Hi, we need a teleoperated robotic catheter set for the bench. University labs and hospital skills rooms want to teach and study how you steer a thin instrument from a distance, and a full operating-room machine is far beyond them. The set is a drive unit that works two steerable catheters, one telescoping through the other, plus an introducer sheath on a stand, a clear water tank to work in and a desktop haptic stylus for the operator. I count on ten sets a year. Parts and labour should stay under about 12,000 euros a set, with stylus and catheters.

The catheter maker gives us 4.4 mm for the outer shaft and 3 mm for the inner, and the inner's working channel has to end in a standard Luer lock (ISO 80369-7). Each catheter should travel at least 90 mm, at 50 mm/s and with 20 N of push, but must never be pushed harder than 50 N. The inner tip has to reach 60 mm ahead of the outer one. We want 80° of bend from the outer tip and 150° from the inner, any way round, at 60° a second, and 0.5 N of contact force at the tip. Catheters come off the drive without tools. If the power dies with a tip bent, the operator must be able to let it spring straight by hand. A stop button cuts all motion.

Everything stands on a 1.5 m by 0.75 m bench and weighs under 10 kg, so one person can carry it. It runs from the 24 V, 120 W medical supply we already buy. The tank takes two G1/2 hose taps, and salt water will drip on the drive unit. We're a small instrument shop with good milling and turning; our largest printer takes 350 mm, and there's no money for moulds.

The designer's answer:

**What the tip and the bench ask for**

1. **Load cases.** A feed must push 20 N at 50 mm/s and stay under 50 N when something jams. For the wires I take tips that spring straight: 1400 N mm² of bending stiffness for the outer and 800 for the inner. The outer bends with the inner inside it. On a 48 mm section with wires 1.88 mm off centre, 90° takes (1400 + 800) × 1.57 / 48 / 1.88 = 38 N. The inner, 56 mm long with wires at 1.175 mm, takes 800 × 2.97 / 56 / 1.175 = 36 N for 170°. The wire drives are therefore rated at 40 N.

**Pushing two shafts along one line**

2. **Two carriages, one behind the other.** Each carries one catheter's hub and its wire drives; the inner shaft runs through the front cartridge. Fixed wire motors would keep the carriages light, but every wire would then have to follow 100 mm of feed travel. Motors that ride along need only 11 mm each way.

3. **One rail, two ball screws.** Both carriages run on one size 15 rail, so they share one line. An 8 × 2 screw lies on each side, one per carriage. A belt would be cheaper, but on a 12 mm pulley 50 mm/s is only 80 rpm. The 22 mm gear motor turns at 1500, so it would need a further reduction of 19:1. Through the screw, 20 N plus about 25 N of drag takes 45 × 2 / 2π / 0.9 = 16 N mm, of the motor's 75. At 1500 rpm the 2 mm lead gives 50 mm/s.

4. **A push limit in the driver.** The motor gives about 140 N per ampere at the nut and its driver chops at 0.35 A: 49 N, less 10 N of drag at a creep, leaves 39 N. At full speed about 24 N remain. A load cell in each feed would cost more and isn't needed for this limit.

5. **Length of the opening.** Two 123 mm decks, 100 mm of relative travel and 6 mm between them make 352 mm; the opening is 366 mm. Each screw is held by an angular contact pair at the motor end and floats 1 mm each way at the nose. Rubber buffers stand at both ends and between the carriages.

**Bending a tip with wires that stretch**

6. **Four wires and four motors per tip.** One motor per opposed pair would halve the motors. But a 0.3 mm wire 0.9 m long stretches by at least 36 × 900 / (0.071 × 200,000) = 2.3 mm, on top of 3.5 mm for the bend. The pulled side then moves further than the other side can take up, and slack builds up there. With its own drive, each wire keeps its tension.

7. **Small brushed gear motors on lead screws.** Eight brushless units like those of the feeds would strain the 12,000 euros. An N20 motor with 0.04 N m on a 4 × 1 screw gives about 85 N at the nut and 65 N in the wire. The thread rises at 5° and greased friction holds to about 8°, so no brake is needed.

8. **An upright bronze finger on each nut.** 26 mm above the screw, it pushes a brass slider that holds the wire's end. At the driver's limit of 68 N its 4 × 4 mm root bears 68 × 22 / 10.7 = 140 MPa. A guide rod under the screw takes the moment through a 33 mm foot. A strain gauge on the finger reads the tension.

**Letting go without power**

9. **Cartridges that lift off the fingers.** Self-locking screws would keep a bent tip bent. So each slider is an arch with a notch for the finger's head. One thumb screw frees each cartridge. Lifted 4.5 mm on its two pins, it puts the arch above the finger and the slider runs back. The pins stand 6 mm taller than the fingers, so they guide first when the cartridge goes back on.

**Water beside electronics**

10. **Heights.** The tank is filled to 110 mm at most, and the catheter axis leaves the drive unit at 122 mm, so the open channel can't drain the tank. The decks overhang the carriage boards by 2 to 4 mm against drips.

11. **Sheath port beside the taps.** Port and taps can't share the tank's middle line: at the sheath's height of 83 mm its gland would run into the upper tap. A port moved aside, 25 mm from the near wall, would stop a tip that swings out by up to 94 mm. So the port takes the middle, with 100 mm to each side, and the taps sit 55 mm beside it.

**A housing longer than the printer**

12. **Two bonded lengths and a cover.** The housing is 582 mm long. Split between two vent groups, its lengths are 302 and 313 mm and fit the 350 mm printer. The joint leans with the vents; a square one would have 0.6 mm between slots. The base is 6 mm aluminium, about 1.4 kg. In steel it would weigh 4.1 kg and take the set past 10 kg.

**Few cores in the moving cables**

13. **A board on each carriage.** Four motors with encoders need 24 cores. With drivers and gauge amplifiers on the carriage, only power and bus flex in one 5 mm loop beside the rail. The main board sits under the rear cover. Two relays in series cut the motor rail and leave the encoders alive. Each relay's coil runs through one contact of the stop button and one reed switch under the hood.

**Making**

- Base, end blocks, carriage frames, decks, cartridge beds, lids and fronts: aluminium 6061, milled. Bores for the feed screws are held to 0.05 mm in position.
- Cartridge sides and caps: PPSU, milled. One side piece, turned round, serves left and right.
- Finger nuts: phosphor bronze, milled. Sliders: brass, milled.
- Shell and rear cover: PA12, powder printed and painted, with 3 mm walls and heat-set inserts.
- Tank panes: 5 and 10 mm acrylic, laser cut and cemented. Hood panes: the same in 3 mm, with two milled pegs. Gland bosses and nuts: turned.
- Stand: acetal, milled.
- Bought: rail, screws, bearings, motors, catheters, sheath, taps, stop button, reed switches, supply and stylus.

**Assembly and service**

1. Screw the rail to the base and build each carriage on its rail block.
2. Run the carriages on and pass each ball screw in with its nut.
3. Fit the end blocks with their bearings, buffers and switches. Tighten the ball nuts last, with each carriage as far back as it goes, so the screws centre them.
4. Fit the feed motors, main board, fan and cables.
5. Cement the hood, its two pegs last, while they stand in the shell's reamed holes. Lower the shell, plug in the reed switches under its roof and the stop button, and try the stop circuit with the hood on. Lower the cover and screw both on from below.
6. Build each cartridge round its hub. Cement the tank, fit its glands and taps, and set it up with stand and sheath. Home the fingers with the hood on, take it off, pass the catheters through guide tube and sheath, set the cartridges on their pins and turn the thumb screws.
7. Close the tank's gland on the sheath, put the hood on and home the feeds.

For service, the rear cover bares the main board once its four screws are out.

**Check against the brief**

- Travel 90 mm: met, 100 mm each; either catheter covers its whole range only if the other makes room.
- Inner tip 60 mm ahead: met, 67 mm.
- 20 N at 50 mm/s, never over 50 N: 24 N and 39 N worked out; to be tested, also in a jam at full speed, where the turning drive adds a blow. On a shaft that gives 1 mm at 45 N, its 0.13 J makes at least √(2 × 130 × 45) = 108 N unless the shaft buckles first, a miss: a preloaded spring between each ball nut and its carriage must keep the push below 50 N, the carriage's own blow included, and the motor must be cut as it yields. Its travel is still to be worked out. The shafts should buckle only at about 48 N with the front carriage right back, a thin margin that also needs a test.
- Bends of 80° and 150°: designed for 90° and 170°, to be tested. At 80° the outer tip swings out by 28 mm, and with the telescope out the swing is 28 + 67 × sin 80° = 94 mm. To both sides the tank gives 100 mm. Toward the floor the bend is missed with the telescope out, as the port lies only 74 mm above it. Over the tank's floor at 9 mm the port must lie above 103 mm instead of at 83, so water, stand and drive unit must rise with it.
- 60° a second: 220 rpm give 3.7 mm/s of wire, and the outer bend alone takes 2.0; to be tested under load.
- 0.5 N at the tip: to be tested. Sideways the tip is a spring, and about 0.1 N moves it 4 mm, or 9 mm with the telescope out, until the wires steer it back.
- Off without tools: met. The hood lifts off by hand, and one thumb screw frees each cartridge.
- Free without power: to be tested. Once the hood is off, it takes two hands, one for each cartridge.
- Stop button: a latching button in its own box on the bench opens both relays; to be tested. The stylus is a miss: it has its own supply, so its motors can still push the pen. A relay in the stop circuit must cut that supply too.
- Luer lock, shaft sizes and G1/2 taps: met as drawn, with a female Luer lock to ISO 80369-7, shafts of 4.4 and 3 mm and two G1/2 ball valves.
- Bench: met, 1.42 m by about 0.52 m with the stylus docked and without loose leads. Pulled right out, the pen can reach past the bench's edge.
- Under 10 kg: about 9.1 kg estimated, with the tank empty and without the supply. Nut springs, a wider hood top, vent lips, coded switches, a stylus relay, a deeper tank's taller panes and whatever raises stand and drive unit come on top; to be weighed with them.
- Supply: 0.3 A for logic and 1.8 A for motors make 50 W of 120 W; met for the drive unit. The stylus needs its own supply beside it; whether you accept that is still to be asked.
- Drips: to be tested. The hood roofs the opening, but a spill can still get in through its notches, and with the hood off the top is open. Drips on the hood also run down its sides into the 0.3 mm gaps beside them, right over the feed screws. So its top pane must overhang each side by 15 mm and shed them onto the shell. From there they can run into the open side vents, which need a lip above them.
- 350 mm printer and no moulds: met, the longest print is 313 mm and no made part needs a mould.
- 12,000 euros: not costed; prices and shop hours for ten sets a year must be added up before release. The wire motors, the absent load cells and the printed shell serve it.
- Weak spot: the gaps between the moving cartridges can close on a finger with about 40 N. So a clear hood covers the opening. Two pegs in the shell's roof hold it lightly, it lifts off by hand, and shaft and Luer line leave it through notches 8 mm wide. Two reed switches cut the motors when it is lifted. Two at the rear would miss a lifted front, so one sits near each end. To be tested: they must open before a finger fits under the hood. A loose magnet can fool them, so coded switches must take their place.

**Next**

The model below has no nut springs, deeper tank, wider hood top, vent lips, coded hood switches or stylus relay yet. All three steps and the costing hold up its release.

1. Size the nut springs and jam a feed at full speed.
2. Lay out the deeper tank, and raise stand and drive unit to suit.
3. Widen the hood's top pane, add the vent lips, coded switches and stylus relay, then try the hood under drips, its switches and the stop button.

design.py (build123d, millimetres) builds the pieces and their assembly, and ends with product, the parts list, where each made piece names the folder of its shop programs. Its other words: bodies: what moves as one, the first standing still; joins: how the copies of a body hold; joints: a tree, each at 0 in the pose drawn; loops: pins that close a linkage; couples: gears, screws, belts and cables; springs: their two ends; cables: drawn only; order: each copy with the way it comes from, and how far; show: about six seconds of the product at work; beside: lies by the product; yearly: how many are made in a year; spec: the ratings, loads, sizes and flows of such a product; drives: what moves each axis; tools: tool points with their payload; tolerances: datums, sizes and fits that matter, by piece. Part 1 of 4:

FILE: design.py
"""Teleoperated robotic catheter: drive unit with two carriages, telescoping steerable catheters, sheath on its stand, test tank and haptic stylus."""

import math
from functools import cache

from build123d import *


# ---- Housing: x = 0 at the nose, heights over the table
FOOT_D, FOOT_H = 20, 4
BASE_T = 6
BASE_TOP = FOOT_H + BASE_T
WALL = 3
LENGTH, HEIGHT = 582, 119.5
CROWN_R = 372
PANEL_Y, SKIRT_Y, RECESS_Y, SCOOP_Y = 77, 73, 66, 64  # half widths: side panel, skirt under it, recess in the skirt, scoop over it
NOSE_R, NOSE_TOP_R, NOSE_LEAN, NOSE_EDGE_R = 26, 36, 13, 9
STEP_Z, STEP_RISE, NOSE_STEP, STEP_END_X = 44, 4, 1.5, 310  # behind the recess the side panel runs down to the base without a step
RECESS_X, RECESS_Z, RECESS_SLOPE, RECESS_R = (75, 381), 36.5, 12.5, 55
SCOOP_X, SCOOP_Z, SHELF_Z, SCOOP_R = 116, 98, 84, 45
HOOD_X, HOOD_Y, HOOD_LEAN = 360, 101, 8
HOOD_EDGE_R, TAIL_R, TAIL_BOW = 12, 30, 14
FLARE_FOOT, FLARE_TOP = ((372, 64), (408, 74), (435, 103)), ((400, 64), (438, 73), (461, 97))  # plan of the flare at the base and at the crown
FLARE_EDGE_R, FLARE_BLEND_R = 6, 25  # the flare's outer edge, and where it leaves the side panel
OPENING_X, OPENING_W, RIM_W, RIM_Z = (31, 397), 68, 3, 113
GROOVE_R, GROOVE_Z = 24, 114.8  # the shaft's way over the nose; the collet clears it when the buffer gives
VENT_X, VENT_Z, VENT_W, VENT_ANGLE = 172, (46, 85), 3.2, 71
VENT_PITCH, VENT_GROUP_PITCH, VENTS, VENT_GROUPS = 8.75, 61, 6, 3
JOINT_X, LAP, LAP_T, GLUE_GAP = 284, 5, 2, 0.3  # the shell is longer than the printer's bed, so two lengths are bonded between the vent groups
COVER_X, COVER_Z, COVER_R, SEAM = 470, 33, 16, 0.4
TONGUE_X, TONGUE_Y, TONGUE_R = 442, (39, 66), 8
GRIP_X, GRIP_PITCH, GRIP_RIBS, GRIP_RIB = 449, 3, 4, (1.6, 36, 0.6)  # thumb ribs on the cover's tongue: width, length, height
WINDOW_W, WINDOW_Z = 116, 72
BOSS_D, BOSS_H, INSERT_D, INSERT_L, BOSS_HOLE = 9, 14, 4, 6, 4
FRONT_BOSSES = [(x, s * y) for x, y in ((35, 67), (240, 60)) for s in (-1, 1)]
REAR_BOSSES = [(x, s * y) for x, y in ((295, 60), (456, 94), (548, 94)) for s in (-1, 1)]
COVER_POSTS = [(x, s * 80) for x in (492, 536) for s in (-1, 1)]
FEET = [(x, s * y) for x, y in ((24, 45), (260, 40), (514, 62)) for s in (-1, 1)]

# ---- Hood over the opening: heights over the table
GUARD_X, GUARD_T, GUARD_TOP, GUARD_REST, GUARD_LOW = (26, 437), 3, 140, 118.25, 112  # its sides stand in the opening and rest on the shell at both ends
GUARD_PLAY, GUARD_NOTCH, GUARD_NOTCH_TOPS = 0.3, 8, (127, 133)  # notches for the shaft in front and for a line from the Luer behind, with 42 for its fitting
GUARD_W = OPENING_W - 2 * GUARD_PLAY
PEG_X, PEG_D, PEG_L, PEG_HEAD, PEG_PRESS = 408, 5, 5, (8, 6, 8), 0.02  # two pegs in reamed holes, a little under size, hold the hood
PEGS = [(PEG_X, s * (GUARD_W / 2 - GUARD_T - PEG_HEAD[1] / 2)) for s in (-1, 1)]
REED, REED_X, REED_Y, REED_Z = (14, 23, 6), 427, -18.5, 115  # under the shell's roof, one for each channel of the stop circuit
SIDE_REED = (58, 44.7, 112.5)  # the other one, beside the opening: it feels the hood's front lifted

# ---- Feed axes: heights over the base plate
FEED_FORWARD, FEED_BACK, TELESCOPE = 27, 23, 50
CARRIAGE_X = (84, 263)  # front faces of the two cartridges
RAIL_X, RAIL_L, RAIL_W, RAIL_H, RAIL_WAIST, RAIL_PITCH = 222, 320, 15, 10, 12.6, 40  # miniature profile rail, size 15
RAIL_SINK, RAIL_SEAT, RAIL_SEAT_W = 4.5, 1, 18
RAIL_HOLES = [(RAIL_X + (k - 3.5) * RAIL_PITCH, 0) for k in range(8)]
BLOCK_L, BLOCK_STEEL_L, BLOCK_W, BLOCK_H, BLOCK_GAP, BLOCK_PITCH, BLOCK_THREAD = 58.8, 43.4, 32, 16, 4, 25, 4
BLOCK_HOLES = [(a * BLOCK_PITCH / 2, b * BLOCK_PITCH / 2) for a in (-1, 1) for b in (-1, 1)]
SCREW_Y, SCREW_Z = 32, 14
SCREW_SIDES = (SCREW_Y, -SCREW_Y)  # the far screw moves the front carriage, the near one the rear carriage
SCREW_X, SCREW_D, SCREW_LEAD, SCREW_L = 394, 8, 2, 339  # ball screw 8 x 2, from its shoulder forward
JOURNAL_D, JOURNAL_L, LOCK_L, FLOAT_L, STUB_D, STUB_L = 6, 23, 7, 10, 4, 8
LOCK_NUT = (13.5, 12, 5)  # across the corners, across the flats, length
NUT_D, NUT_L, NUT_FLANGE_D, NUT_FLANGE_T, NUT_FLATS, NUT_PCD = 14, 12, 27, 4, 18, 21
NUT_HOLES = [(NUT_PCD / 2 * math.cos(math.radians(a)), NUT_PCD / 2 * math.sin(math.radians(a))) for a in (30, 150, 210, 330)]
FEED_BEARING = (6, 17, 6)  # 706 pair at the motor, 606 at the nose
SPACER_D, SPACER_L, END_FLOAT = 9, 5, 1  # the screw may slide so far each way in its nose bearing
END_HALF, END_LOW, END_HIGH, END_CREST = 47, 28, 46, 23
NOSE_BLOCK_T, THRUST_LIP, CLAMP_GAP, BRACKET_T = 12, 3, 0.5, 8  # the bearing pair stands out of its seat by the gap: 0.2 with the narrowest rings in the deepest seat
THRUST_T = THRUST_LIP + 2 * FEED_BEARING[2] - CLAMP_GAP
NOSE_BLOCK_X, THRUST_X, BRACKET_X = SCREW_X - SCREW_L - END_FLOAT - NOSE_BLOCK_T, SCREW_X - THRUST_LIP, 440
END_MIDDLES = (NOSE_BLOCK_X + NOSE_BLOCK_T / 2, THRUST_X + THRUST_T / 2, BRACKET_X + BRACKET_T / 2)
END_SCREW_Y, END_PIN_X, END_PIN_Y, PUNCH_D, LIP_D = 12, 3, 43, 2.5, 14
END_SCREWS = [(x, s * END_SCREW_Y) for x in END_MIDDLES for s in (-1, 1)]
END_PINS = [(x + END_PIN_X, s * END_PIN_Y) for x in (NOSE_BLOCK_X, THRUST_X, BRACKET_X) for s in (-1, 1)]
CAP_T, CAP_H, CAP_REACH, CAP_THREAD = 5, 22, 11.5, 6
CAP_HOLES = [(y + s * CAP_REACH, SCREW_Z) for y in SCREW_SIDES for s in (-1, 1)]
COUPLING_X, COUPLING_D, COUPLING_L = 418, 12, 18.5  # slim, so that a key passes it to the motor's screws
FEED_MOTOR_D, GEARHEAD_L, FEED_MOTOR_L, PILOT_D, PILOT_L, FEED_SHAFT_L, FEED_MOTOR_PCD, MOTOR_SEAT = 22, 24, 74, 12, 2, 17, 17, 3
FEED_MOTOR_X = BRACKET_X + BRACKET_T - MOTOR_SEAT
FEED_MOTOR_HOLES = [(FEED_MOTOR_PCD / 2 * math.cos(math.radians(a)), FEED_MOTOR_PCD / 2 * math.sin(math.radians(a))) for a in (90, 210, 330)]
STOP_Y, STOP_Z, BUFFER_D, BUFFER_L, BUFFER_THREAD, BUFFER_STUD, BUFFER_POST = 11, 36, 20, 15, 6, 10, 40
SENSOR_D, SENSOR_L, SENSOR_REACH, SENSOR_CAP = 8, 38, 12.5, 4  # 4.5 from the carriage at the end of its range, of 4.9 assured, and 2.5 behind the buffer, which gives 1.8 at most
GAP_SENSOR_L, GAP_SENSOR_REACH, GAP_SENSOR_Z = 65, BUFFER_POST + BUFFER_L - 4, 47  # on the front carriage; it sees the rear one
DUCT_Y, DUCT_X, DUCT_W, DUCT_DEPTH = 20, (24, 462), 4, 3.5  # groove for the front sensor's lead
LOOP_Y, LOOP_D, CLIP_REACH, CLIP_T, CLIP_W = 52, 5, 10, 0.8, 6
BASE_CLIPS = [(150, LOOP_Y - CLIP_REACH), (325, CLIP_REACH - LOOP_Y), (325, LOOP_Y - CLIP_REACH)]

# ---- Carriage: x from the front face of its cartridge, heights over the base plate
BLOCK_X, SADDLE_Z, SADDLE_T, SADDLE_W, REBATE = 50, BLOCK_H - RAIL_SEAT, 8, 36, 1
FRAME_HALF, WING_HALF, FRAME_TOP = 31, 46, 93
MOTOR_WALL_X, MOTOR_WALL_T, MOTOR_WALL_Z, EAR_Z = 14, 6, 12, (30, 42)
NUT_WALL_X, NUT_WALL_T, NUT_WALL_Z, WING_Z, RAIL_ARCH = 80, 8, 4, 26, (22, 11.5)
SADDLE_L = NUT_WALL_X - MOTOR_WALL_X - MOTOR_WALL_T + 2 * REBATE
SADDLE_SCREW_Y, SADDLE_PIN_Y, SADDLE_SINK, SADDLE_LIP = 7, 14, 3.5, (42, 2)  # the lip bears on the rail block's datum side: length, depth
FRAME_WINDOW, FRAME_WINDOW_Z = (40, 12), 61
DECK_X, DECK_T, DECK_SCREW_Y = (-16, 107), 5, 26.5  # its end stays short of the rim, even with the carriage in its buffer
EAVES_X, EAVES_Y = (18, 82), 44  # here the deck roofs the boards against drips
DECK_SCREWS = [(x, s * DECK_SCREW_Y) for x in (MOTOR_WALL_X + MOTOR_WALL_T / 2, NUT_WALL_X + NUT_WALL_T / 2) for s in (-1, 1)]
LANE_PITCH, WIRE_Z, FINGER_X = 11, 84, 57
LANES = [(k - 1.5) * LANE_PITCH for k in range(4)]  # wires to the near side, up, down and to the far side
WIRE_MOTOR = (12, 10, 9, 15, 32)  # N20: width, over the flats, gearbox, can, length with the encoder
WIRE_SHAFT_D, WIRE_SHAFT_FLAT, WIRE_SHAFT_L, WIRE_BOSS_D, WIRE_MOTOR_HOLES, WIRE_MOTOR_SEAT = 3, 2.5, 10, 4, 4.5, 3.5
WIRE_MOTOR_X = MOTOR_WALL_X + WIRE_MOTOR_SEAT
SLEEVE_X, SLEEVE_D, SLEEVE_L, SLEEVE_SCREWS = 22.5, 7, 12, (3, 9)
WIRE_SCREW_D, WIRE_PITCH, WIRE_SCREW_HEAD, WIRE_STUB_L, WIRE_BEARING = 4, 1, (5.4, 2), 6, (4, 9, 4)
WIRE_SCREW_L = NUT_WALL_X + NUT_WALL_T - SLEEVE_X - SLEEVE_L
FINGER_BODY, FINGER_W, FINGER_HEAD, FINGER_POINT = (12, 8, 8), 4, 5, (2, 2)  # its point: width, height
LEAD_GROOVE_X, LEAD_GROOVE = -4, (2, 1)  # the gauge's lead is bonded into this groove in the nut's side
FINGER_SLOT_L, FINGER_PLAY = 36, 0.5
ROD_D, ROD_DROP, GUIDE_X = 4, 10.5, (-23, 10)  # the rod under each lead screw takes the finger's moment, from the ends of its foot
FINGER_BUFFER = (44, 8, 2)
ROD_L = NUT_WALL_X + NUT_WALL_T - MOTOR_WALL_X
GAUGE = (3, 4, 0.2)
WIRE_STROKE = 11  # each way: the bend, the stretch of the wire and its pretension
CARRIAGE_BOARD, CARRIAGE_POST_H, BOARD_T = (56, 84), 10, 1.6
CARRIAGE_POSTS = [(a * 23, b * 14) for a in (-1, 1) for b in (-1, 1)]
MOTOR_PLUGS, GAUGE_PLUGS = [(-19.5, -37), (-4, -37), (-4, 37), (-19.5, 37)], [(19, -37), (19, -29), (19, 29), (19, 37)]  # on the carriage board
LOOP_PLUG, EYES_PLUG, GAP_PLUG = (23, 1), (-24.5, 26), (8.5, 37)
HOME_BOARD, HOME_BOARD_X, HOME_POST_H, HOME_PLUG = (18, 60), 32, 30, (0, 26)
HOME_POSTS = [(BLOCK_X + x - HOME_BOARD_X, y) for x, y in CARRIAGE_POSTS[:2]]
EYE_X = FINGER_X + GUIDE_X[0] - 1  # a finger's foot covers its sensor from 1 ahead of the middle on, so it homes toward the middle and on the slack side

# ---- Cartridge: from its front face and the catheter's axis
AXIS_Z = 112  # over the base plate
FINGER_H = AXIS_Z - WIRE_Z - 2  # its head pushes just under the wire
CARTRIDGE_L, CARTRIDGE_HALF, CARTRIDGE_TOP, SHOULDER_R = 100, 29, 14, 12
BED_X = (DECK_X[0], CARTRIDGE_L)  # flush with the cap, so that the cartridge lifts out wherever its carriage stands
BED_Z, BED_T, RIB_TOP, RIB_X, SILL_T = -14, 4, -3, 32, 6
FLOOR_Z = BED_Z + BED_T
FRONT_T, REAR_T, LID_T = 4, 8, 8
SIDE_L = CARTRIDGE_L - FRONT_T - REAR_T
SLIDER_X, SLIDER_W, SLIDER_H, SLIDER_PLAY = (-13, 17), 6, 15.8, 0.1  # its front and its rear, from the finger
NOTCH_H, NOTCH_MOUTH = 11.5, 1  # its chamfers find the finger's point from 2.5 off
ARCH_X, ARCH_H = (-7, 14), 6.5  # lifted by 4.5, a slider passes over its finger: 11 forward if it was pulled, 4.5 back if it was paid out
NIPPLE_X, NIPPLE_Z, NIPPLE, SLIT_W, SLIT_Z = -10, 8, (3.9, 7.5), 2.6, 9
SPRING_WIRE, SPRING_D, SPRING_COILS, SPRING_FREE, SPRING_L = 0.3, 3.5, 16, 22.5, 19  # 0.5 N hold a slider of 0.14 N in the middle
SPRING_X, SPRING_SEAT, SPRING_ROOF, CROSS_GROOVE = -6.5, 1.3, 2.2, 2.4  # its window: from the finger, deep in the slider, deep in the lid
SIDE_Y = LANES[-1] + SLIDER_W / 2 + SLIDER_PLAY
SIDE_SCREW_Y, SIDE_SCREW_PITCH, SIDE_SCREW_Z = 24, 26.5, 6.5
SIDE_SCREW_X = [FRONT_T + SIDE_L / 2 + (k - 1.5) * SIDE_SCREW_PITCH for k in range(4)]
LID_Z = CARTRIDGE_TOP - LID_T / 2
LID_SCREWS, SILL_SCREWS = [(y, LID_Z) for y in (-11, 0, 11)], [(y, -6.5) for y in (-16.5, 16.5)]
LID_PIN_Y, BED_PIN_Y, CAP_PIN_SEAT, PIER = 11, 16.5, 4, (6, 6, 3)  # piers for the cap's pins: length, width, top
CAP_PINS = [(s * y, z) for y, z in ((LID_PIN_Y, LID_Z - 1), (BED_PIN_Y, 0)) for s in (-1, 1)]
THUMB_AT, THUMB_HEAD, THUMB_COLLAR = (-12, -25), (8, 6), (6, 7.5)  # its head stands over the rim, with room for a finger on two sides
THUMB_SHANK, THUMB_THREAD, THUMB_ROOM = (2.3, 4.5), 4, 2.5  # the bed's short thread keeps the loosened screw
PILOT_PIN_AT, PILOT_PIN_L, PILOT_PIN_NOSE = (-20, 23.5), 26, (1, 3.5)  # from the cartridge's middle; 6 taller than the fingers, so they guide first
MOUNT_PINS = [(FRONT_T + SIDE_L / 2 + s * PILOT_PIN_AT[0], s * PILOT_PIN_AT[1]) for s in (1, -1)]
PILOT_MOUTH, PILOT_ROOM, SLOT_MOUTH = 1.2, (3.6, 18), 1.5  # chamfer under the bed, hole in the side, chamfer of the finger slots
COLLET_D, COLLET_L, LUG_D, LUG_L, LUG_Y = 13, 23, 7, 8, 9.5
COLLET_SCREW_D, COLLET_SCREW_X, COLLET_SCREW_ANGLES = 4, -15, (30, 130)
HUB_D, HUB_NOSE, HUB_FLAT, HUB_FLANGE = 6, -18, (2.5, 4.2), (24.8, 2)
SPREAD_X, SPREAD_SECTION, SPREAD_R, SPREAD_SLOT, SPREAD_W = (-2, 18), (14.8, 5.8), (45, 90, 90, 45), 0.4, 0.5  # each wire turns toward its lane on an arc
LINER_WALL, LINER_END, CAP_BORE = 0.15, 104, 6  # the liner floats 0.7 in the cap, so the telescope bears what the two carriages are out of line
SEAL_X, SEAL_D = (96, 109), 4.6
LUER_D, LUER_MOUTH, LUER_DEPTH, LUER_TAPER, LUER_LUG = 6.5, 4.3, 7.5, 0.06, (7.8, 3.5, 1.2)  # female Luer lock, ISO 80369-7; its lugs: across, width, length
LUER_Z, LINER_BEND_R = 6.5, 100  # the working channel rises in an S, so that a fitting 16 across passes over the housing
LUER_FLANGE, LUER_PILOT_BORE, COLLAR_ROOM = (2, 12, 9), 8, (12, 6)  # flange: length, width, height; the room for a fitting's locking collar: across, deep
LINER_GROOVE_W, FLANGE_PLAY, FLANGE_SEAT_R = 3, 0.1, 1.6  # in the lid

# ---- Electrics under the rear cover
MAIN_BOARD_X, MAIN_BOARD, MAIN_POST_H = 504, (96, 130), 30
MAIN_POSTS = [(a * 42, b * 59) for a in (-1, 1) for b in (-1, 1)]
MAIN_PLUGS = {"front loop": (-42, 42), "rear loop": (-42, -42), "front home": (-42, 20), "rear home": (-42, 6), "front motor": (14, 59), "rear motor": (14, -59),
              "supply": (42, -46), "stop": (42, -30), "bus": (42, -14), "fan": (42, 46), "hood": (-42, -14)}
PANEL_X, PANEL_W, PANEL_H, PANEL_T, PANEL_FOOT = 572, 124, 68, 2, 22
PANEL_SCREWS = [(-16, y) for y in (-35, 35)]
SOCKET_Y, SOCKET_Z, SOCKET_D = (-46, -25, -4), 22, 12  # GX12: supply, stop circuit, bus
FAN_Y, FAN_Z, FAN, FAN_T, FAN_PITCH, FAN_BORE, FAN_HUB = 34, 38, 40, 10, 32, 37.4, 21
FAN_HOLES = [(a * FAN_PITCH / 2, b * FAN_PITCH / 2) for a in (-1, 1) for b in (-1, 1)]
GRILLE_W, GRILLE_PITCH, GRILLE_L = 3.5, 6, (22, 33, 36, 33, 22)

# ---- Catheters
OUTER_D, OUTER_BORE, OUTER_WIRE_R, OUTER_PITCH, OUTER_HINGES, OUTER_BEND = 4.4, 3.1, 1.88, 8, 6, 30
INNER_D, INNER_BORE, INNER_WIRE_R, INNER_PITCH, INNER_HINGES, INNER_BEND = 3, 1.7, 1.175, 7, 8, 43
WIRE_D, CHANNEL_D = 0.3, 0.35  # the outer wires are solid; the inner ones, which bend tighter, are strands of 1 x 7
OUTER_ROOT_X, OUTER_END_L, OUTER_TIP_L, OUTER_NOSE = -513, 48, 8, 1
INNER_ROOT_X, INNER_END_L, INNER_TIP_L, INNER_NOSE = -519, 14, 10, 2
STIFF_L = (85, 120)  # uncut steel ahead of the collets: the outer's stops short of the guide tube, and the inner's never leaves the front liner

# ---- Test tank
TANK_X, TANK_Y, TANK = -690, -69, (200, 210, 180)  # 100 from the port to each side: with the telescope out a tip swings out by 94
PANE_T, PORT_WALL_T, TANK_FOOT, TANK_FOOT_T = 5, 10, 18, 4  # the panes are bonded with a gap-filling two-part cement
PORT_X = TANK_X + TANK[0]
PORT_Y, PORT_Z, VALVE_Y, VALVE_Z = 36, 83, 91, (101, 39)
PIN_HOLE_D, PIN_HOLE_Z, PIN_HOLE_PITCH, PIN_HOLES = 5, 127, 30, 5  # the tank is filled to 110 at most: under these holes and under the catheters' open ends
G12_D, G12_PITCH = 20.955, 1.814  # G1/2
GLAND_D, GLAND_L, SPIGOT_D, GLAND_BORE, GLAND_THREAD, GLAND_ROOM, GLAND_DEPTH = 20, 19, 14, 7.2, 14, 11, 13
GLAND_NUT_D, GLAND_NUT_L, GLAND_FLATS, GLAND_FLATS_L, GLAND_THREAD_L, GLAND_RELIEF = 17, 26, 15, 13, 8.5, (12.6, 2)
GLAND_MARK = (16, 21, 1)  # ring groove: diameter, place, width
GLAND_NOSE_L, GLAND_GAP = 8, 0.5  # the nut bears on the ferrule; half a turn on, its shoulder stops on the boss, with the ferrule closed by 0.27
FERRULE_FLANGE, FERRULE_CONE, FERRULE_ANGLE = (12.6, 1.5), (10.4, 4), 15  # 150 N from the fingers give 60 N of grip
GLAND_RING, GLAND_GROOVE = (7, 2.5), 3  # squeezed 20% between stem and boss, in a groove that it fills to 82%
VALVE_L, LEVER_X, HOSE_RING_X, SPINDLE, SPINDLE_BEAD = 39, 31, 30, (5, 4), (6, 1.5)
VALVE_GASKET, HOSE_GASKET, SQUEEZED = (21, 27, 2), (17, 21, 1.5), 0.8

# ---- Stand and sheath
STAND_X, STAND_Y, STAND_FOOT, STAND_R = -180, 10, (72, 52, 8), 6
STAND_HOLES = [(x, y) for x in (12, 25) for y in (-18, 18)]
POST_AT, POST_T, POST_W, POST_H, POST_SCREW_X = (-5, 9), 13, 13, 106, 2.8
FORK_W, FORK_GAP, FORK_H, FORK_TAPER, FORK_DEPTH = 40, 28, 14, 14, 18.2
SHEATH_D, SHEATH_BORE, SHEATH_TIP_D, SHEATH_TIP_BORE, SHEATH_STEP_X, SHEATH_LEVEL_X = 10, 7, 7, 4.6, -431, -345
TIP_SLEEVE_D, TIP_SLEEVE_L = 5.2, 30  # steel, fused into the sheath's tip: it bears the gland's O-ring and ferrule, and its bore stays open
SHEATH_AT, SHEATH_RISE, SHEATH_TURN = (STAND_X + POST_AT[0], STAND_Y + POST_AT[1], 102), 9.5, -7
SHEATH_HUB, SHEATH_VALVE_L = (23, 43), 28  # along the sheath from the fork
VALVE_SOCKET, VALVE_NOTCHES = 8, 4  # the guide tube ends in the valve's cap, behind the sleeve that seals on the catheter
GUIDE_TUBE_D, GUIDE_TUBE_BORE, GUIDE_END_X = 6.5, 4.9, -56

# ---- Haptic stylus: x toward the operator
STYLUS_AT, STYLUS_TURN = (490, -244, 0), 225
STYLUS_ROWS = [(0, 88, -84, 75), (30, 85, -82, 74), (55, 73, -75, 67), (75, 58, -62, 57), (88, 45, -48, 47)]  # height, front, back, half width
SKIRT_Z, WAIST_X, WAIST_R, INKWELL_R = 31, 73, 75, 31
BALL_Z, BALL_R, BAND, ARM_SLOT = 128, 57.5, (-33, 34), (3, 28)
LINK_L, ARM_RISE, FOREARM_TUCK, PEN_RISE, PEN_TURN = 133, 17, 26, 27, -2
ARM_W, FOREARM_W, YOKE_R, YOKE_BORE, PEN_GRIP_L, PEN_L = 21, 20, 23, 12, 48, 136
PARTING, BAND_RIM, COLLAR_R, COLLAR_Z, BADGE, YOKE_NECK = 0.6, 3, 45.5, (88.6, 93.5), (11, 6), (14, 2.5)
WAIST_EDGE_R, YOKE_EDGE_R, YOKE_PIVOT = 8, 3, (2.5, 0.6)

# ---- Stop button, on the table
STOP_BOX, STOP_BOX_AT = (68, 53), (640, -180)  # width, height

# ---- Threads and screws
PITCH = {1.6: 0.35, 2: 0.4, 3: 0.5, 4: 0.7, 6: 1}
CLEAR = {1.6: 1.8, 2: 2.4, 3: 3.4, 4: 4.5}
CAP_HEAD = {1.6: (3, 1.5), 2: (3.8, 1.5), 3: (5.5, 2.5)}  # ISO 4762: head, key
BUTTON_HEAD = {3: (5.7, 1.65, 2), 4: (7.6, 2.2, 2.5)}  # ISO 7380: head, height, key
SUNK_HEAD = 6.72  # ISO 10642 M3
LEAD_IN, SLIP = 0.3, 0.05  # chamfer; a dowel's hole over size
NOSE_PRESS, WIRE_PRESS, PIN_PRESS, CAP_PIN_PRESS = 0.02, 0.012, 0.03, 0.02  # seats of bearings and pins, under size

UP, DOWN, FORE, AFT = (0, 0, 1), (0, 0, -1), (-1, 0, 0), (1, 0, 0)
LOW, HIGH = (Align.CENTER, Align.CENTER, Align.MIN), (Align.CENTER, Align.CENTER, Align.MAX)


def facing(way, points):
    """Places on a face that looks the given way."""
    return Locations(*[Plane(tuple(p), z_dir=way).location for p in points])


def across(x, points):
    """Points (y, z) on the plane at x."""
    return [(x, y, z) for y, z in points]


def level(z, points):
    """Points (x, y) at the height z."""
    return [(x, y, z) for x, y in points]


def bore(d, depth, lead_in=0):
    Cylinder(d / 2, depth, align=HIGH, mode=Mode.SUBTRACT)
    if lead_in:
        Cone(d / 2, d / 2 + lead_in, lead_in, align=HIGH, mode=Mode.SUBTRACT)


def tapped(d, depth):
    """A blind thread with its core hole three pitches deeper."""
    bore(d, depth)
    bore(d - PITCH[d], depth + 3 * PITCH[d])


def slab(x0, x1, y0, y1, z0, z1, mode=Mode.ADD):
    with Locations((x0, y0, z0)):
        Box(x1 - x0, y1 - y0, z1 - z0, align=Align.MIN, mode=mode)


def rounded(corners, mirrored=False):
    """A sketch through corners (u, v) or (u, v, radius); mirrored: they give the half at u > 0."""
    corners = [*corners, *[(-c[0], *c[1:]) for c in corners[::-1]]] if mirrored else corners
    with BuildSketch() as outline:
        area = sum(a[0] * b[1] - b[0] * a[1] for a, b in zip(corners, [*corners[1:], corners[0]]))
        Polygon(*[c[:2] for c in corners[::1 if area > 0 else -1]], align=None)
        for u, v, radius in (c for c in corners if len(c) == 3):
            fillet(outline.vertices().sort_by_distance((u, v, 0))[0], radius)
    return outline.sketch


def turned(steps, axis=Axis.X):
    """A solid of revolution through the points (along the axis, diameter)."""
    with BuildPart() as body:
        with BuildSketch(Plane.XZ):
            add(rounded([(a, d / 2) if axis == Axis.X else (d / 2, a) for a, d in steps]))
        revolve(axis=axis)
    return body.part


# ---------------------------------------------------------------- Housing

def crown(inset):
    with BuildPart() as top:
        with Locations((LENGTH / 2, 0, HEIGHT - CROWN_R)):
            Cylinder(CROWN_R - inset, 2 * LENGTH, rotation=(0, 90, 0))
    return top.part


def relief(deep, deep_y, wide, wide_y):
    """A hollow in both sides: a sloping wall from the outline at its floor to the one at its mouth."""
    with BuildPart() as hollow:
        for corners, y in ((deep, deep_y), (wide, wide_y)):
            with BuildSketch(Plane.XZ.offset(y)):
                add(rounded(corners))
        loft(ruled=True)
        mirror(about=Plane.XZ)
    return hollow.part


def trunk(inset):
    """Nose and middle of the housing, with the step, the recess and the scoop in each side."""
    end, shift = COVER_X - 10, 0.45 * inset
    with BuildPart() as body:
        for z, nose, half, r in ((BASE_TOP - inset, 0, SKIRT_Y, NOSE_R), (STEP_Z + shift, NOSE_STEP, SKIRT_Y, NOSE_R), (STEP_Z + STEP_RISE + shift, 0, PANEL_Y, NOSE_R), (HEIGHT + 1, NOSE_LEAN, PANEL_Y, NOSE_TOP_R)):
            with BuildSketch(Plane.XY.offset(z)):
                add(rounded([(nose + inset, inset - half, r - inset), (end, inset - half), (end, half - inset), (nose + inset, half - inset, r - inset)]))
        loft(ruled=True)
        add(crown(inset), mode=Mode.INTERSECT)
        fillet([e for e in body.edges() if e.bounding_box().min.Z > SCOOP_Z and e.bounding_box().min.X < end - 1], NOSE_EDGE_R - inset)
        with BuildSketch(Plane.YZ.offset(STEP_END_X)):
            add(rounded([(SKIRT_Y - inset, BASE_TOP - inset), (PANEL_Y - inset, STEP_Z + STEP_RISE + shift)], mirrored=True))
        extrude(amount=end - STEP_END_X)
        recess = lambda more: [(RECESS_X[0] - 2 * more - 20, -10), (RECESS_X[1] + 1.4 * more + 15, -10), (RECESS_X[1] + 0.7 * more - 22, RECESS_Z + more, RECESS_R * 0.7),
                               (RECESS_X[0] - 0.8 * more + 32, RECESS_Z + more, RECESS_R)]
        add(relief(recess(shift), RECESS_Y - inset, recess(shift + RECESS_SLOPE), PANEL_Y - inset + 0.2), mode=Mode.SUBTRACT)
        scoop = lambda x, z: [(x - 20, HEIGHT + 16), (x + 0.95 * (HEIGHT - z) - 4, z, SCOOP_R), (LENGTH, z), (LENGTH, HEIGHT + 16)]
        add(relief(scoop(SCOOP_X - shift, SCOOP_Z - shift), SCOOP_Y - inset, scoop(SCOOP_X - 13 - shift, SHELF_Z - 1 - shift), PANEL_Y - inset + 1), mode=Mode.SUBTRACT)
    return body.part


@cache
def hood(inset):
    """The wide rear of the housing, before its flare is cut."""
    with BuildPart() as body:
        with BuildSketch(Plane.YZ.offset(HOOD_X)):
            foot, top = HOOD_Y - inset, HOOD_Y - HOOD_LEAN - inset
            add(rounded([(foot + inset * HOOD_LEAN / (HEIGHT - BASE_TOP), BASE_TOP - inset), (top, HEIGHT), (top, HEIGHT + 1)], mirrored=True))
        extrude(amount=LENGTH)
        add(crown(inset), mode=Mode.INTERSECT)
        bow_r = HOOD_Y ** 2 / (2 * TAIL_BOW) + TAIL_BOW / 2
        with Locations((LENGTH - bow_r, 0, 0)):
            Cylinder(bow_r - inset, 4 * HEIGHT, rotation=(0, 0, 180), mode=Mode.INTERSECT)
        fillet([e for e in body.edges() if e.bounding_box().min.Z > SCOOP_Z and e.bounding_box().min.X > COVER_X], TAIL_R - inset)
        fillet([e for e in body.edges() if abs(e.center().Y) > PANEL_Y and e.bounding_box().max.X > COVER_X and e.bounding_box().max.Z > COVER_Z], HOOD_EDGE_R - inset)
    return body.part


def flare(inset):
    """What the flare takes off the front corners of the hood."""
    with BuildPart() as corners:
        for z, line in ((0, FLARE_FOOT), (HEIGHT + 1, FLARE_TOP)):
            a, b, c = [(x + inset * k / 2, y - inset * (1 - k / 4) - 0.2) for k, (x, y) in enumerate(line)]
            with BuildSketch(Plane.XY.offset(z)):
                with BuildLine():
                    ThreePointArc(a, b, c)
                    Polyline(c, (c[0] + 5, HOOD_Y + 10), (HOOD_X - 10, HOOD_Y + 10), (HOOD_X - 10, a[1] - 4), a)
                make_face()
        loft(ruled=True)
        mirror(about=Plane.XZ)
    return corners.part


@cache
def skin(inset):
    """The housing as one solid; with an inset, the room in it."""
    with BuildPart() as body:
        add(hood(inset))
        add(flare(inset), mode=Mode.SUBTRACT)
        in_flare = lambda e: e.geom_type != GeomType.LINE and FLARE_TOP[0][0] - 10 < e.bounding_box().min.X and e.bounding_box().max.X < COVER_X
        fillet([e for e in body.edges() if in_flare(e) and e.bounding_box().max.Z > SCOOP_Z], FLARE_EDGE_R - inset)
        add(trunk(inset))
        fillet([e for e in body.edges() if in_flare(e) and e.bounding_box().size.Z > 20 and e.bounding_box().size.Y < 5], FLARE_BLEND_R + inset)
    return body.part


def cover_zone(grow):
    """Where the rear cover replaces the shell."""
    x, z, far = COVER_X - grow, COVER_Z - grow, LENGTH + 20
    with BuildPart() as zone:
        with BuildSketch(Plane.XZ):
            add(rounded([(x, z, COVER_R + grow), (far, z), (far, 2 * HEIGHT), (x, 2 * HEIGHT)]))
        extrude(amount=2 * HOOD_Y, both=True)
        with BuildSketch(Plane.XY.offset(SCOOP_Z)):
            half = [(TONGUE_X - grow, TONGUE_Y[0] + grow / 2, TONGUE_R + grow), (x, TONGUE_Y[1] + grow / 2, 2 * TONGUE_R - grow), (x, 2 * HOOD_Y), (far, 2 * HOOD_Y)]
            add(rounded([*half, *[(c[0], -c[1], *c[2:]) for c in half[::-1]]]))
        extrude(amount=2 * HEIGHT - SCOOP_Z)
    return zone.part


def ahead_of_joint(x):
    """All that lies ahead of a plane parallel to the vents, which meets the vents' middle height at x."""
    slant = lambda z: x + (z - sum(VENT_Z) / 2) / math.tan(math.radians(VENT_ANGLE))
    with BuildPart() as zone:
        with BuildSketch(Plane.XZ):
            add(rounded([(-10, 0), (slant(0), 0), (slant(2 * HEIGHT), 2 * HEIGHT), (-10, 2 * HEIGHT)]))
        extrude(amount=2 * HOOD_Y, both=True)
    return zone.part


def insert_bosses(points, top):
    with Locations(*level(BASE_TOP, points)):
        Cylinder(BOSS_D / 2, top - BASE_TOP, align=LOW)
    with facing(DOWN, level(BASE_TOP, points)):
        bore(INSERT_D, INSERT_L + 2)


@cache
def whole_shell():
    (x0, x1), half = OPENING_X, OPENING_W / 2
    with BuildPart() as room:
        add(skin(WALL))
        slab(x0 - RIM_W, x1 + RIM_W, -half - RIM_W, half + RIM_W, RIM_Z, HEIGHT, Mode.SUBTRACT)  # rim under the opening
        slab(0, x0, -GROOVE_R * 0.6, GROOVE_R * 0.6, GROOVE_Z - WALL, HEIGHT, Mode.SUBTRACT)  # pad under the groove
        slab(REED_X - 9, REED_X + 9, REED_Y - 13.5, REED_Y + 13.5, REED_Z, HEIGHT, Mode.SUBTRACT)  # flat seats of the hood's switches
        slab(SIDE_REED[0] - 13, SIDE_REED[0] + 13, SIDE_REED[1] - 8, SIDE_REED[1] + 8.5, SIDE_REED[2], HEIGHT, Mode.SUBTRACT)
    with BuildPart() as shell:
        add(skin(0))
        add(room.part, mode=Mode.SUBTRACT)
        slab(x0, x1, -half, half, SCOOP_Z, HEIGHT + 1, Mode.SUBTRACT)
        with facing(FORE, [(0, 0, GROOVE_Z + GROOVE_R)]):
            bore(2 * GROOVE_R, x0 + 1)
        with BuildSketch(Plane.XZ):
            with Locations(*[(VENT_X + g * VENT_GROUP_PITCH + k * VENT_PITCH, sum(VENT_Z) / 2) for g in range(VENT_GROUPS) for k in range(VENTS)]):
                SlotCenterToCenter((VENT_Z[1] - VENT_Z[0]) / math.sin(math.radians(VENT_ANGLE)), VENT_W, rotation=VENT_ANGLE)
        extrude(amount=HOOD_Y, both=True, mode=Mode.SUBTRACT)
        slab(PANEL_X - 10, LENGTH + 1, -WINDOW_W / 2, WINDOW_W / 2, 0, WINDOW_Z, Mode.SUBTRACT)
        with Locations(*level(HEIGHT, PEGS)):
            bore(PEG_D - PEG_PRESS, 10)
    return shell.part


def lap_strap(grow, x0, x1):
    """A band that lines both sides of the shell at its joint."""
    inside = section(skin(WALL), Plane.YZ.offset(JOINT_X)).faces()[0]
    band = (Pos(0, grow, 0) * inside - Pos(0, -LAP_T, 0) * inside).faces()
    with BuildPart() as strap:
        extrude(band, amount=8 * LAP, both=True)
        slab(0, LENGTH, RECESS_Y - 10, HOOD_Y, BASE_TOP + 1, SCOOP_Z + 4, Mode.INTERSECT)
        add(ahead_of_joint(x1), mode=Mode.INTERSECT)
        add(ahead_of_joint(x0), mode=Mode.SUBTRACT)
        mirror(about=Plane.XZ)
    return strap.part


def make_shell_front():
    whole, root, tongue = whole_shell(), lap_strap(1, JOINT_X - LAP, JOINT_X - 1), lap_strap(-GLUE_GAP, JOINT_X - 2, JOINT_X + LAP)
    with BuildPart() as shell:
        add(whole)
        add(ahead_of_joint(JOINT_X), mode=Mode.INTERSECT)
        add(root)
        add(tongue)
        insert_bosses(FRONT_BOSSES, BASE_TOP + BOSS_H)
    return shell.part


def make_shell_rear():
    with BuildPart() as lip:  # the ledge under the edge of the rear cover
        add(hood(WALL / 2))
        add(cover_zone(0.5), mode=Mode.SUBTRACT)
        add(hood(WALL + SEAM))
        add(hood(WALL + SEAM + LAP_T), mode=Mode.SUBTRACT)
        add(cover_zone(LAP), mode=Mode.INTERSECT)
        add(cover_zone(-LAP), mode=Mode.SUBTRACT)
        slab(PANEL_X - 20, LENGTH + 1, -PANEL_W / 2 - 2, PANEL_W / 2 + 2, 0, SCOOP_Z, Mode.SUBTRACT)
    with BuildPart() as shell:
        add(whole_shell())
        add(ahead_of_joint(JOINT_X), mode=Mode.SUBTRACT)
        add(cover_zone(0), mode=Mode.SUBTRACT)
        add(lip.part)
        insert_bosses(REAR_BOSSES, BASE_TOP + BOSS_H)
    return shell.part


def make_rear_cover():
    with BuildPart() as posts:
        insert_bosses(COVER_POSTS, HEIGHT)
        with Locations(*[(x, y * 1.14, WINDOW_Z - 20) for x, y in COVER_POSTS]):  # webs from the posts to the sides
            Box(LAP_T, 2 * BOSS_D, HEIGHT, align=LOW)
        add(hood(WALL / 2), mode=Mode.INTERSECT)
        slab(0, LENGTH, -HOOD_Y, HOOD_Y, 0, BASE_TOP, Mode.SUBTRACT)
    with BuildPart() as ribs:
        with BuildSketch(Plane.XY.offset(SCOOP_Z)):
            with Locations(*[(GRIP_X + k * GRIP_PITCH, 0) for k in range(GRIP_RIBS)]):
                SlotOverall(GRIP_RIB[1], GRIP_RIB[0], rotation=90)
        extrude(amount=HEIGHT)
        add(crown(-GRIP_RIB[2]), mode=Mode.INTERSECT)
        add(crown(WALL / 2), mode=Mode.SUBTRACT)
    with BuildPart() as cover:
        add(whole_shell())
        add(cover_zone(-SEAM), mode=Mode.INTERSECT)
        add(posts.part)
        add(ribs.part)
    return cover.part


# ---------------------------------------------------------------- Hood over the opening

def make_hood_top():
    return pane(GUARD_X[1] - GUARD_X[0], GUARD_W, GUARD_T)


def make_hood_side():
    (x0, x1), a, b = GUARD_X, OPENING_X[0] + GUARD_PLAY, OPENING_X[1] - GUARD_PLAY
    with BuildPart() as side:
        with BuildSketch(Plane.XZ):
            add(rounded([(x0, GUARD_TOP), (x0, GUARD_REST), (a, GUARD_REST), (a, GUARD_LOW), (b, GUARD_LOW), (b, GUARD_REST), (x1, GUARD_REST), (x1, GUARD_TOP)]))
        extrude(amount=GUARD_T)
    return side.part


def hood_end(notch_top):
    """An end pane: its lower edge follows the crown, with a notch that is open below."""
    with BuildPart() as end:
        with BuildSketch(Plane.YZ):
            with Locations((0, GUARD_TOP - 15)):
                Rectangle(GUARD_W - 2 * GUARD_T, 30)
            with Locations((0, HEIGHT - CROWN_R)):
                Circle(CROWN_R + GUARD_PLAY, mode=Mode.SUBTRACT)
            with Locations((0, notch_top - 15)):
                SlotOverall(30, GUARD_NOTCH, rotation=90, mode=Mode.SUBTRACT)
        extrude(amount=GUARD_T)
    return end.part


def make_hood_front():
    return hood_end(GUARD_NOTCH_TOPS[0])


def make_hood_rear():
    return hood_end(GUARD_NOTCH_TOPS[1])


def make_hood_peg():
    with BuildPart() as peg:
        Box(*PEG_HEAD, align=LOW)
        Cylinder(PEG_D / 2, PEG_L, align=HIGH)
        chamfer(peg.edges().group_by(Axis.Z)[0], 0.5)
    return peg.part


def make_hood_switch():
    with BuildPart() as switch:
        Box(*REED, align=HIGH)
    return switch.part


def make_hood_magnet():
    with BuildPart() as magnet:
        Box(*REED[::-1], align=(Align.MAX, Align.CENTER, Align.MIN))
    return magnet.part


# ---------------------------------------------------------------- Base and feed drives

def base_outline():
    half = [(0, SKIRT_Y, NOSE_R), (RECESS_X[0] - 17, SKIRT_Y, 20), (RECESS_X[0] + 7, RECESS_Y, 20), (RECESS_X[1] - 6, RECESS_Y, 20), (RECESS_X[1] + 9, SKIRT_Y, 15),
            (FLARE_FOOT[1][0] + 3, SKIRT_Y, 20), (FLARE_FOOT[2][0] + 2, HOOD_Y, 6), (LENGTH - TAIL_BOW + 2, HOOD_Y, HOOD_EDGE_R), (LENGTH, WINDOW_W / 4, 150)]
    return rounded([*half, *[(x, -y, r) for x, y, r in half[::-1]]])


BASE_TAPS = [*BASE_CLIPS, *[(MAIN_BOARD_X + x, y) for x, y in MAIN_POSTS], *[(PANEL_X + x, y) for x, y in PANEL_SCREWS]]
HOUSING_SCREWS = [*FRONT_BOSSES, *REAR_BOSSES, *COVER_POSTS]


def make_base_plate():
    with BuildPart() as plate:
        extrude(base_outline(), amount=-BASE_T)
        with BuildSketch():  # the rail lies against the near flank of its seat
            with Locations((RAIL_X, (RAIL_SEAT_W - RAIL_W) / 2)):
                RectangleRounded(RAIL_L + 12, RAIL_SEAT_W, 5.5)
        extrude(amount=-RAIL_SEAT, mode=Mode.SUBTRACT)
        with BuildSketch():
            with Locations((sum(DUCT_X) / 2, DUCT_Y)):
                SlotCenterToCenter(DUCT_X[1] - DUCT_X[0], DUCT_W)
        extrude(amount=-DUCT_DEPTH, mode=Mode.SUBTRACT)
        with Locations(*RAIL_HOLES, *BASE_TAPS):
            bore(3, BASE_T)
        with Locations(*END_PINS):
            bore(3 - PIN_PRESS, BASE_T, LEAD_IN)
        with Locations(*END_SCREWS):
            bore(CLEAR[4], BASE_T)
        with Locations(*HOUSING_SCREWS):
            bore(BOSS_HOLE, BASE_T)  # wide for M3: the printed bosses scatter
    return plate.part


def end_block(thickness, crest):
    """A block across the base that stands on two screws and two dowels."""
    corners = [(END_HALF, 0), (END_HALF, END_LOW, 3)] + [(END_CREST, END_LOW, 6), (END_CREST, END_HIGH, 6)] * crest
    with BuildPart() as block:
        with BuildSketch(Plane.YZ):
            add(rounded(corners, mirrored=True))
        extrude(amount=thickness)
        with facing(DOWN, [(thickness / 2, s * END_SCREW_Y, 0) for s in (-1, 1)]):
            tapped(4, 11)
        with facing(DOWN, [(END_PIN_X, s * END_PIN_Y, 0) for s in (-1, 1)]):
            bore(3 + SLIP, 5, LEAD_IN)
            bore(PUNCH_D, END_LOW)  # a punch drives the dowel out again
        if crest:
            with facing(FORE, [(0, -STOP_Y, STOP_Z)]):
                bore(BUFFER_THREAD, thickness)
            with facing(FORE, [(0, STOP_Y, STOP_Z)]):
                bore(SENSOR_D + 0.2, thickness)
    return block.part


def make_nose_block():
    with BuildPart() as block:
        add(end_block(NOSE_BLOCK_T, crest=True))
        with facing(AFT, [(NOSE_BLOCK_T, y, SCREW_Z) for y in SCREW_SIDES]):
            bore(LIP_D, NOSE_BLOCK_T)
            bore(FEED_BEARING[1] - NOSE_PRESS, FEED_BEARING[2], LEAD_IN)
    return block.part


def make_thrust_block():
    with BuildPart() as block:
        add(end_block(THRUST_T, crest=True))
        with facing(AFT, [(THRUST_T, y, SCREW_Z) for y in SCREW_SIDES]):
            bore(LIP_D, THRUST_T)
            bore(FEED_BEARING[1], THRUST_T - THRUST_LIP, LEAD_IN)
        with facing(AFT, across(THRUST_T, CAP_HOLES)):
            tapped(3, CAP_THREAD)
    return block.part


def make_bearing_cap():
    with BuildPart() as cap:
        with BuildSketch(Plane.YZ):
            with Locations((0, SCREW_Z)):
                RectangleRounded(2 * END_HALF + 4, CAP_H, 3)
            with Locations(*[(y, SCREW_Z) for y in SCREW_SIDES]):
                Circle(LIP_D / 2, mode=Mode.SUBTRACT)
            with Locations(*CAP_HOLES):
                Circle(CLEAR[3] / 2, mode=Mode.SUBTRACT)
        extrude(amount=CAP_T)
    return cap.part


def make_motor_bracket():
    with BuildPart() as bracket:
        add(end_block(BRACKET_T, crest=False))
        with facing(AFT, [(BRACKET_T, y, SCREW_Z) for y in SCREW_SIDES]):
            bore(FEED_MOTOR_D + 0.5, MOTOR_SEAT)
        with facing(AFT, [(BRACKET_T - MOTOR_SEAT, y, SCREW_Z) for y in SCREW_SIDES]):
            bore(PILOT_D, BRACKET_T, LEAD_IN)
        with facing(FORE, [(0, y + u, SCREW_Z + v) for y in SCREW_SIDES for u, v in FEED_MOTOR_HOLES]):
            bore(CLEAR[2], BRACKET_T)
    return bracket.part


def make_bearing_spacer():
    with BuildPart() as spacer:
        Cylinder(SPACER_D / 2, SPACER_L, align=LOW)
        Hole((JOURNAL_D + 0.1) / 2)
    return spacer.part


def rail_bar(length, play):
    w, n, h = RAIL_W / 2 + play, RAIL_WAIST / 2 + play, RAIL_H
    with BuildPart() as bar:
        with BuildSketch(Plane.YZ):
            add(rounded([(w, -play), (w, 0.45 * h), (n, 0.58 * h), (n, 0.68 * h), (w, 0.8 * h), (w, 0.95 * h + play), (w - 0.05 * h, h + play)], mirrored=True))
        extrude(amount=length / 2, both=True)
    return bar.part


def make_rail():
    with BuildPart() as rail:
        add(rail_bar(RAIL_L, 0))
        with Locations(*[(x - RAIL_X, y, RAIL_H) for x, y in RAIL_HOLES]):
            CounterBoreHole(1.75, 3, RAIL_SINK)
    return rail.part


def make_rail_block():
    with BuildPart() as block:
        with Locations((0, 0, BLOCK_GAP)):
            Box(BLOCK_STEEL_L, BLOCK_W, BLOCK_H - BLOCK_GAP, align=LOW)
            Box(BLOCK_L, BLOCK_W - 1, BLOCK_H - BLOCK_GAP - 0.6, align=LOW)  # end caps
        add(rail_bar(BLOCK_L, 0.05), mode=Mode.SUBTRACT)
        with Locations(*level(BLOCK_H, BLOCK_HOLES)):
            bore(3, BLOCK_THREAD)
    return block.part


def make_ball_screw():
    clip, end = -SCREW_L - FEED_BEARING[2] - 2 * END_FLOAT, -SCREW_L - FLOAT_L
    return turned([(end, 0), (end, JOURNAL_D - 1), (end + 0.5, JOURNAL_D), (clip - 0.8, JOURNAL_D), (clip - 0.8, 5.7), (clip, 5.7), (clip, JOURNAL_D), (-SCREW_L, JOURNAL_D), (-SCREW_L, SCREW_D),
                   (0, SCREW_D), (0, JOURNAL_D), (JOURNAL_L, JOURNAL_D), (JOURNAL_L, STUB_D), (JOURNAL_L + STUB_L - 0.5, STUB_D), (JOURNAL_L + STUB_L, STUB_D - 1), (JOURNAL_L + STUB_L, 0)])


def make_ball_nut():
    with BuildPart() as nut:
        with BuildSketch(Plane.YZ):
            Circle(NUT_FLANGE_D / 2)
            Rectangle(NUT_FLANGE_D, NUT_FLATS, mode=Mode.INTERSECT)
            with Locations(*NUT_HOLES):
                Circle(CLEAR[3] / 2, mode=Mode.SUBTRACT)
        extrude(amount=NUT_FLANGE_T)
        with facing(FORE, [(0, 0, 0)]):
            Cylinder(NUT_D / 2 - 0.01, NUT_L, align=LOW)
            Hole(SCREW_D / 2)
        chamfer(nut.edges().group_by(Axis.X)[0].sort_by(SortBy.LENGTH)[-1], 0.8)
    return nut.part


def make_circlip():  # DIN 471, 6 x 0.7
    with BuildPart() as clip:
        with BuildSketch():
            with Locations((0, -0.3)):
                Circle(3.9)
            with Locations((0, 4.2)):
                RectangleRounded(5.4, 2.8, 1)
            Circle(2.85, mode=Mode.SUBTRACT)
            Rectangle(0.6, 7, align=(Align.CENTER, Align.MIN), mode=Mode.SUBTRACT)
        extrude(amount=0.7)
    return clip.part


def make_lock_nut():
    corners, flats, length = LOCK_NUT
    with BuildPart() as nut:
        with BuildSketch():
            Circle(corners / 2)
            Rectangle(flats, flats, mode=Mode.INTERSECT)
            Circle(JOURNAL_D / 2, mode=Mode.SUBTRACT)
        extrude(amount=length)
        with facing(FORE, [(-flats / 2, 0, length / 2)]):  # its brass-tipped set screw
            key_socket(1.5, 1.5)
    return nut.part


def make_feed_coupling():
    with BuildPart() as coupling:
        Cylinder(COUPLING_D / 2, COUPLING_L, align=LOW)
        with Locations(*[(0, 0, COUPLING_L / 2 + k * 1.5) for k in (-1, 0, 1)]):  # slits
            Torus(COUPLING_D / 2, 0.5, mode=Mode.SUBTRACT)
        Hole(STUB_D / 2)
        with Locations(*[Location((COUPLING_D / 2, 4, z), (0, 90, 0)) for z in (2.5, COUPLING_L - 2.5)]):  # clamp screws
            bore(3.4, 4)
    return coupling.part


def make_feed_motor():
    d, encoder = FEED_MOTOR_D, FEED_MOTOR_L - 12
    with BuildPart() as motor:
        add(turned([(8, 0), (8, STUB_D + 0.1), (-PILOT_L, STUB_D + 0.1), (-PILOT_L, PILOT_D - 0.02), (0, PILOT_D - 0.02), (0, d), (GEARHEAD_L, d), (GEARHEAD_L + 0.4, d - 1), (GEARHEAD_L + 0.8, d),
                    (encoder, d), (encoder, d - 1), (FEED_MOTOR_L, d - 1), (FEED_MOTOR_L, 0)]))
        with facing(FORE, across(0, FEED_MOTOR_HOLES)):
            bore(2, 4)
    return motor.part


def make_feed_motor_shaft():
    with BuildPart() as shaft:
        add(turned([(-FEED_SHAFT_L, 0), (-FEED_SHAFT_L, STUB_D), (7.9, STUB_D), (7.9, 0)]))
        slab(-FEED_SHAFT_L, -2 * PILOT_L, -STUB_D, STUB_D, STUB_D / 2 - 0.5, STUB_D, Mode.SUBTRACT)
    return shaft.part


def make_buffer():
    return turned([(-BUFFER_STUD, 0), (-BUFFER_STUD, BUFFER_THREAD), (0, BUFFER_THREAD), (0, BUFFER_D), (BUFFER_L - 1, BUFFER_D), (BUFFER_L, BUFFER_D - 2), (BUFFER_L, 0)], Axis.Z)

def make_home_sensor(length=SENSOR_L, reach=SENSOR_REACH):
    tail, cap, core = reach - length, reach - SENSOR_CAP, SENSOR_D - 1.5
    return turned([(tail, 0), (tail, core), (tail + 2, core), (tail + 2, SENSOR_D), (cap, SENSOR_D), (cap, core), (reach, core), (reach, 0)], Axis.Z)


def make_gap_sensor():
    return make_home_sensor(GAP_SENSOR_L, GAP_SENSOR_REACH)


def make_cable_clip():
    r = LOOP_D / 2
    with BuildPart() as clip:
        with BuildSketch(Plane.YZ):
            with Locations((CLIP_REACH, r + CLIP_T)):
                Circle(r + CLIP_T)
            add(rounded([(-CLIP_W * 0.6, 0), (CLIP_REACH, 0), (CLIP_REACH, CLIP_T), (-CLIP_W * 0.6, CLIP_T)]))
            with Locations((CLIP_REACH, r + CLIP_T)):
                Circle(r, mode=Mode.SUBTRACT)
        extrude(amount=CLIP_W / 2, both=True)
        Hole(CLEAR[3] / 2)
    return clip.part


def make_foot():
    return turned([(-FOOT_H, 0), (-FOOT_H, FOOT_D - 3.2), (0, FOOT_D), (0, 0)], Axis.Z)


# ---------------------------------------------------------------- Electrics

def bare_board(size, posts):
    with BuildPart() as board:
        with BuildSketch():
            RectangleRounded(*size, 2)
            with Locations(*posts):
                Circle(1.6, mode=Mode.SUBTRACT)
        extrude(amount=BOARD_T)
    return board.part


def make_main_board():
    return bare_board(MAIN_BOARD, MAIN_POSTS)


def make_carriage_board():
    return bare_board(CARRIAGE_BOARD, CARRIAGE_POSTS)


def make_home_board():
    return bare_board(HOME_BOARD, HOME_POSTS)


STANDOFF = {3: (5.5, 6, 6), BUFFER_THREAD: (10, 8, 12)}  # across flats, stud, depth of the thread


def make_standoff(d, height):
    (flats, stud, depth), undercut = STANDOFF[d], 1.5 * PITCH[d]
    with BuildPart() as post:
        Cylinder(0.59 * flats, height, align=LOW)
        chamfer(post.edges().filter_by(GeomType.CIRCLE), 0.08 * flats)
        with BuildSketch():
            RegularPolygon(flats / 2, 6, major_radius=False, rotation=30)
        extrude(amount=height, mode=Mode.INTERSECT)
        with Locations((0, 0, height)):
            bore(d, depth)
        Cylinder(d / 2 - 0.65 * PITCH[d], undercut, align=HIGH)
        with Locations((0, 0, -undercut)):
            Cylinder(d / 2, stud - undercut, align=HIGH)
        chamfer(post.edges().group_by(Axis.Z)[0], LEAD_IN)
    return post.part


def make_connector_panel():
    with BuildPart() as panel:
        with BuildSketch(Plane.XZ):
            add(rounded([(0, 0, 2 * PANEL_T), (0, PANEL_H), (-PANEL_T, PANEL_H), (-PANEL_T, PANEL_T, PANEL_T), (-PANEL_FOOT, PANEL_T), (-PANEL_FOOT, 0)]))
        extrude(amount=PANEL_W / 2, both=True)
        with BuildSketch(Plane.YZ):
            with Locations(*[(y, SOCKET_Z) for y in SOCKET_Y]):
                Circle(SOCKET_D / 2 + 0.1)
            with Locations(*[(FAN_Y + u, FAN_Z + v) for u, v in FAN_HOLES]):
                Circle(CLEAR[3] / 2)
            for k, length in enumerate(GRILLE_L):
                with Locations((FAN_Y + (k - 2) * GRILLE_PITCH, FAN_Z)):
                    SlotOverall(length, GRILLE_W, rotation=90)
        extrude(amount=-PANEL_T, mode=Mode.SUBTRACT)
        with Locations(*level(PANEL_T, PANEL_SCREWS)):
            bore(CLEAR[3], PANEL_T)
    return panel.part


def make_socket(pins):  # GX12
    with BuildPart() as socket:
        add(turned([(-6.5, 0), (-6.5, SOCKET_D), (-2, SOCKET_D), (-2, 15), (0, 15), (0, SOCKET_D), (9.5, SOCKET_D), (9.5, 9.6), (1, 9.6), (1, 0)], Axis.Z))
        with Locations((0, 0, -10)):
            with PolarLocations(2.7, pins):
                Cylinder(0.5, 17, align=LOW)
        slab(-0.6, 0.6, 4.1, 5, 1, 9, Mode.ADD)  # key
    return socket.part


def make_plug(pins):  # GX12
    with BuildPart() as plug:
        add(turned([(0, 0), (0, 9.3), (8.5, 9.3), (8.5, SOCKET_D), (3.5, SOCKET_D), (3.5, 15), (12, 15), (12, 13), (26, 13), (28, 10), (34, 10), (34, 5), (20, 5), (20, 0)], Axis.Z))
        with PolarLocations(2.7, pins):
            Cylinder(0.5, 7, align=LOW, mode=Mode.SUBTRACT)
        slab(-0.7, 0.7, 4, 4.9, 0, 8.4, Mode.SUBTRACT)  # keyway
    return plug.part


def make_fan_frame():
    with BuildPart() as frame:
        with BuildSketch():
            RectangleRounded(FAN, FAN, 3)
            Circle(FAN_BORE / 2, mode=Mode.SUBTRACT)
            with Locations(*FAN_HOLES):
                Circle(1.75, mode=Mode.SUBTRACT)
        extrude(amount=FAN_T)
        Cylinder(FAN_HUB / 2, 2, align=LOW)
        with PolarLocations((FAN_HUB + FAN_BORE) / 4, 3):
            Box((FAN_BORE - FAN_HUB) / 2 + 1, 2, 2, align=LOW)
    return frame.part


def make_fan_rotor():
    with BuildPart() as rotor:
        with Locations((0, 0, 2)):
            Cylinder(FAN_HUB / 2, FAN_T - 2.5, align=LOW)
        with Locations((0, 0, FAN_T / 2 + 1)):
            with PolarLocations(FAN_HUB / 2 + 3, 7):
                Box(8.4, 8, 0.8, rotation=(35, 0, 0))
    return rotor.part
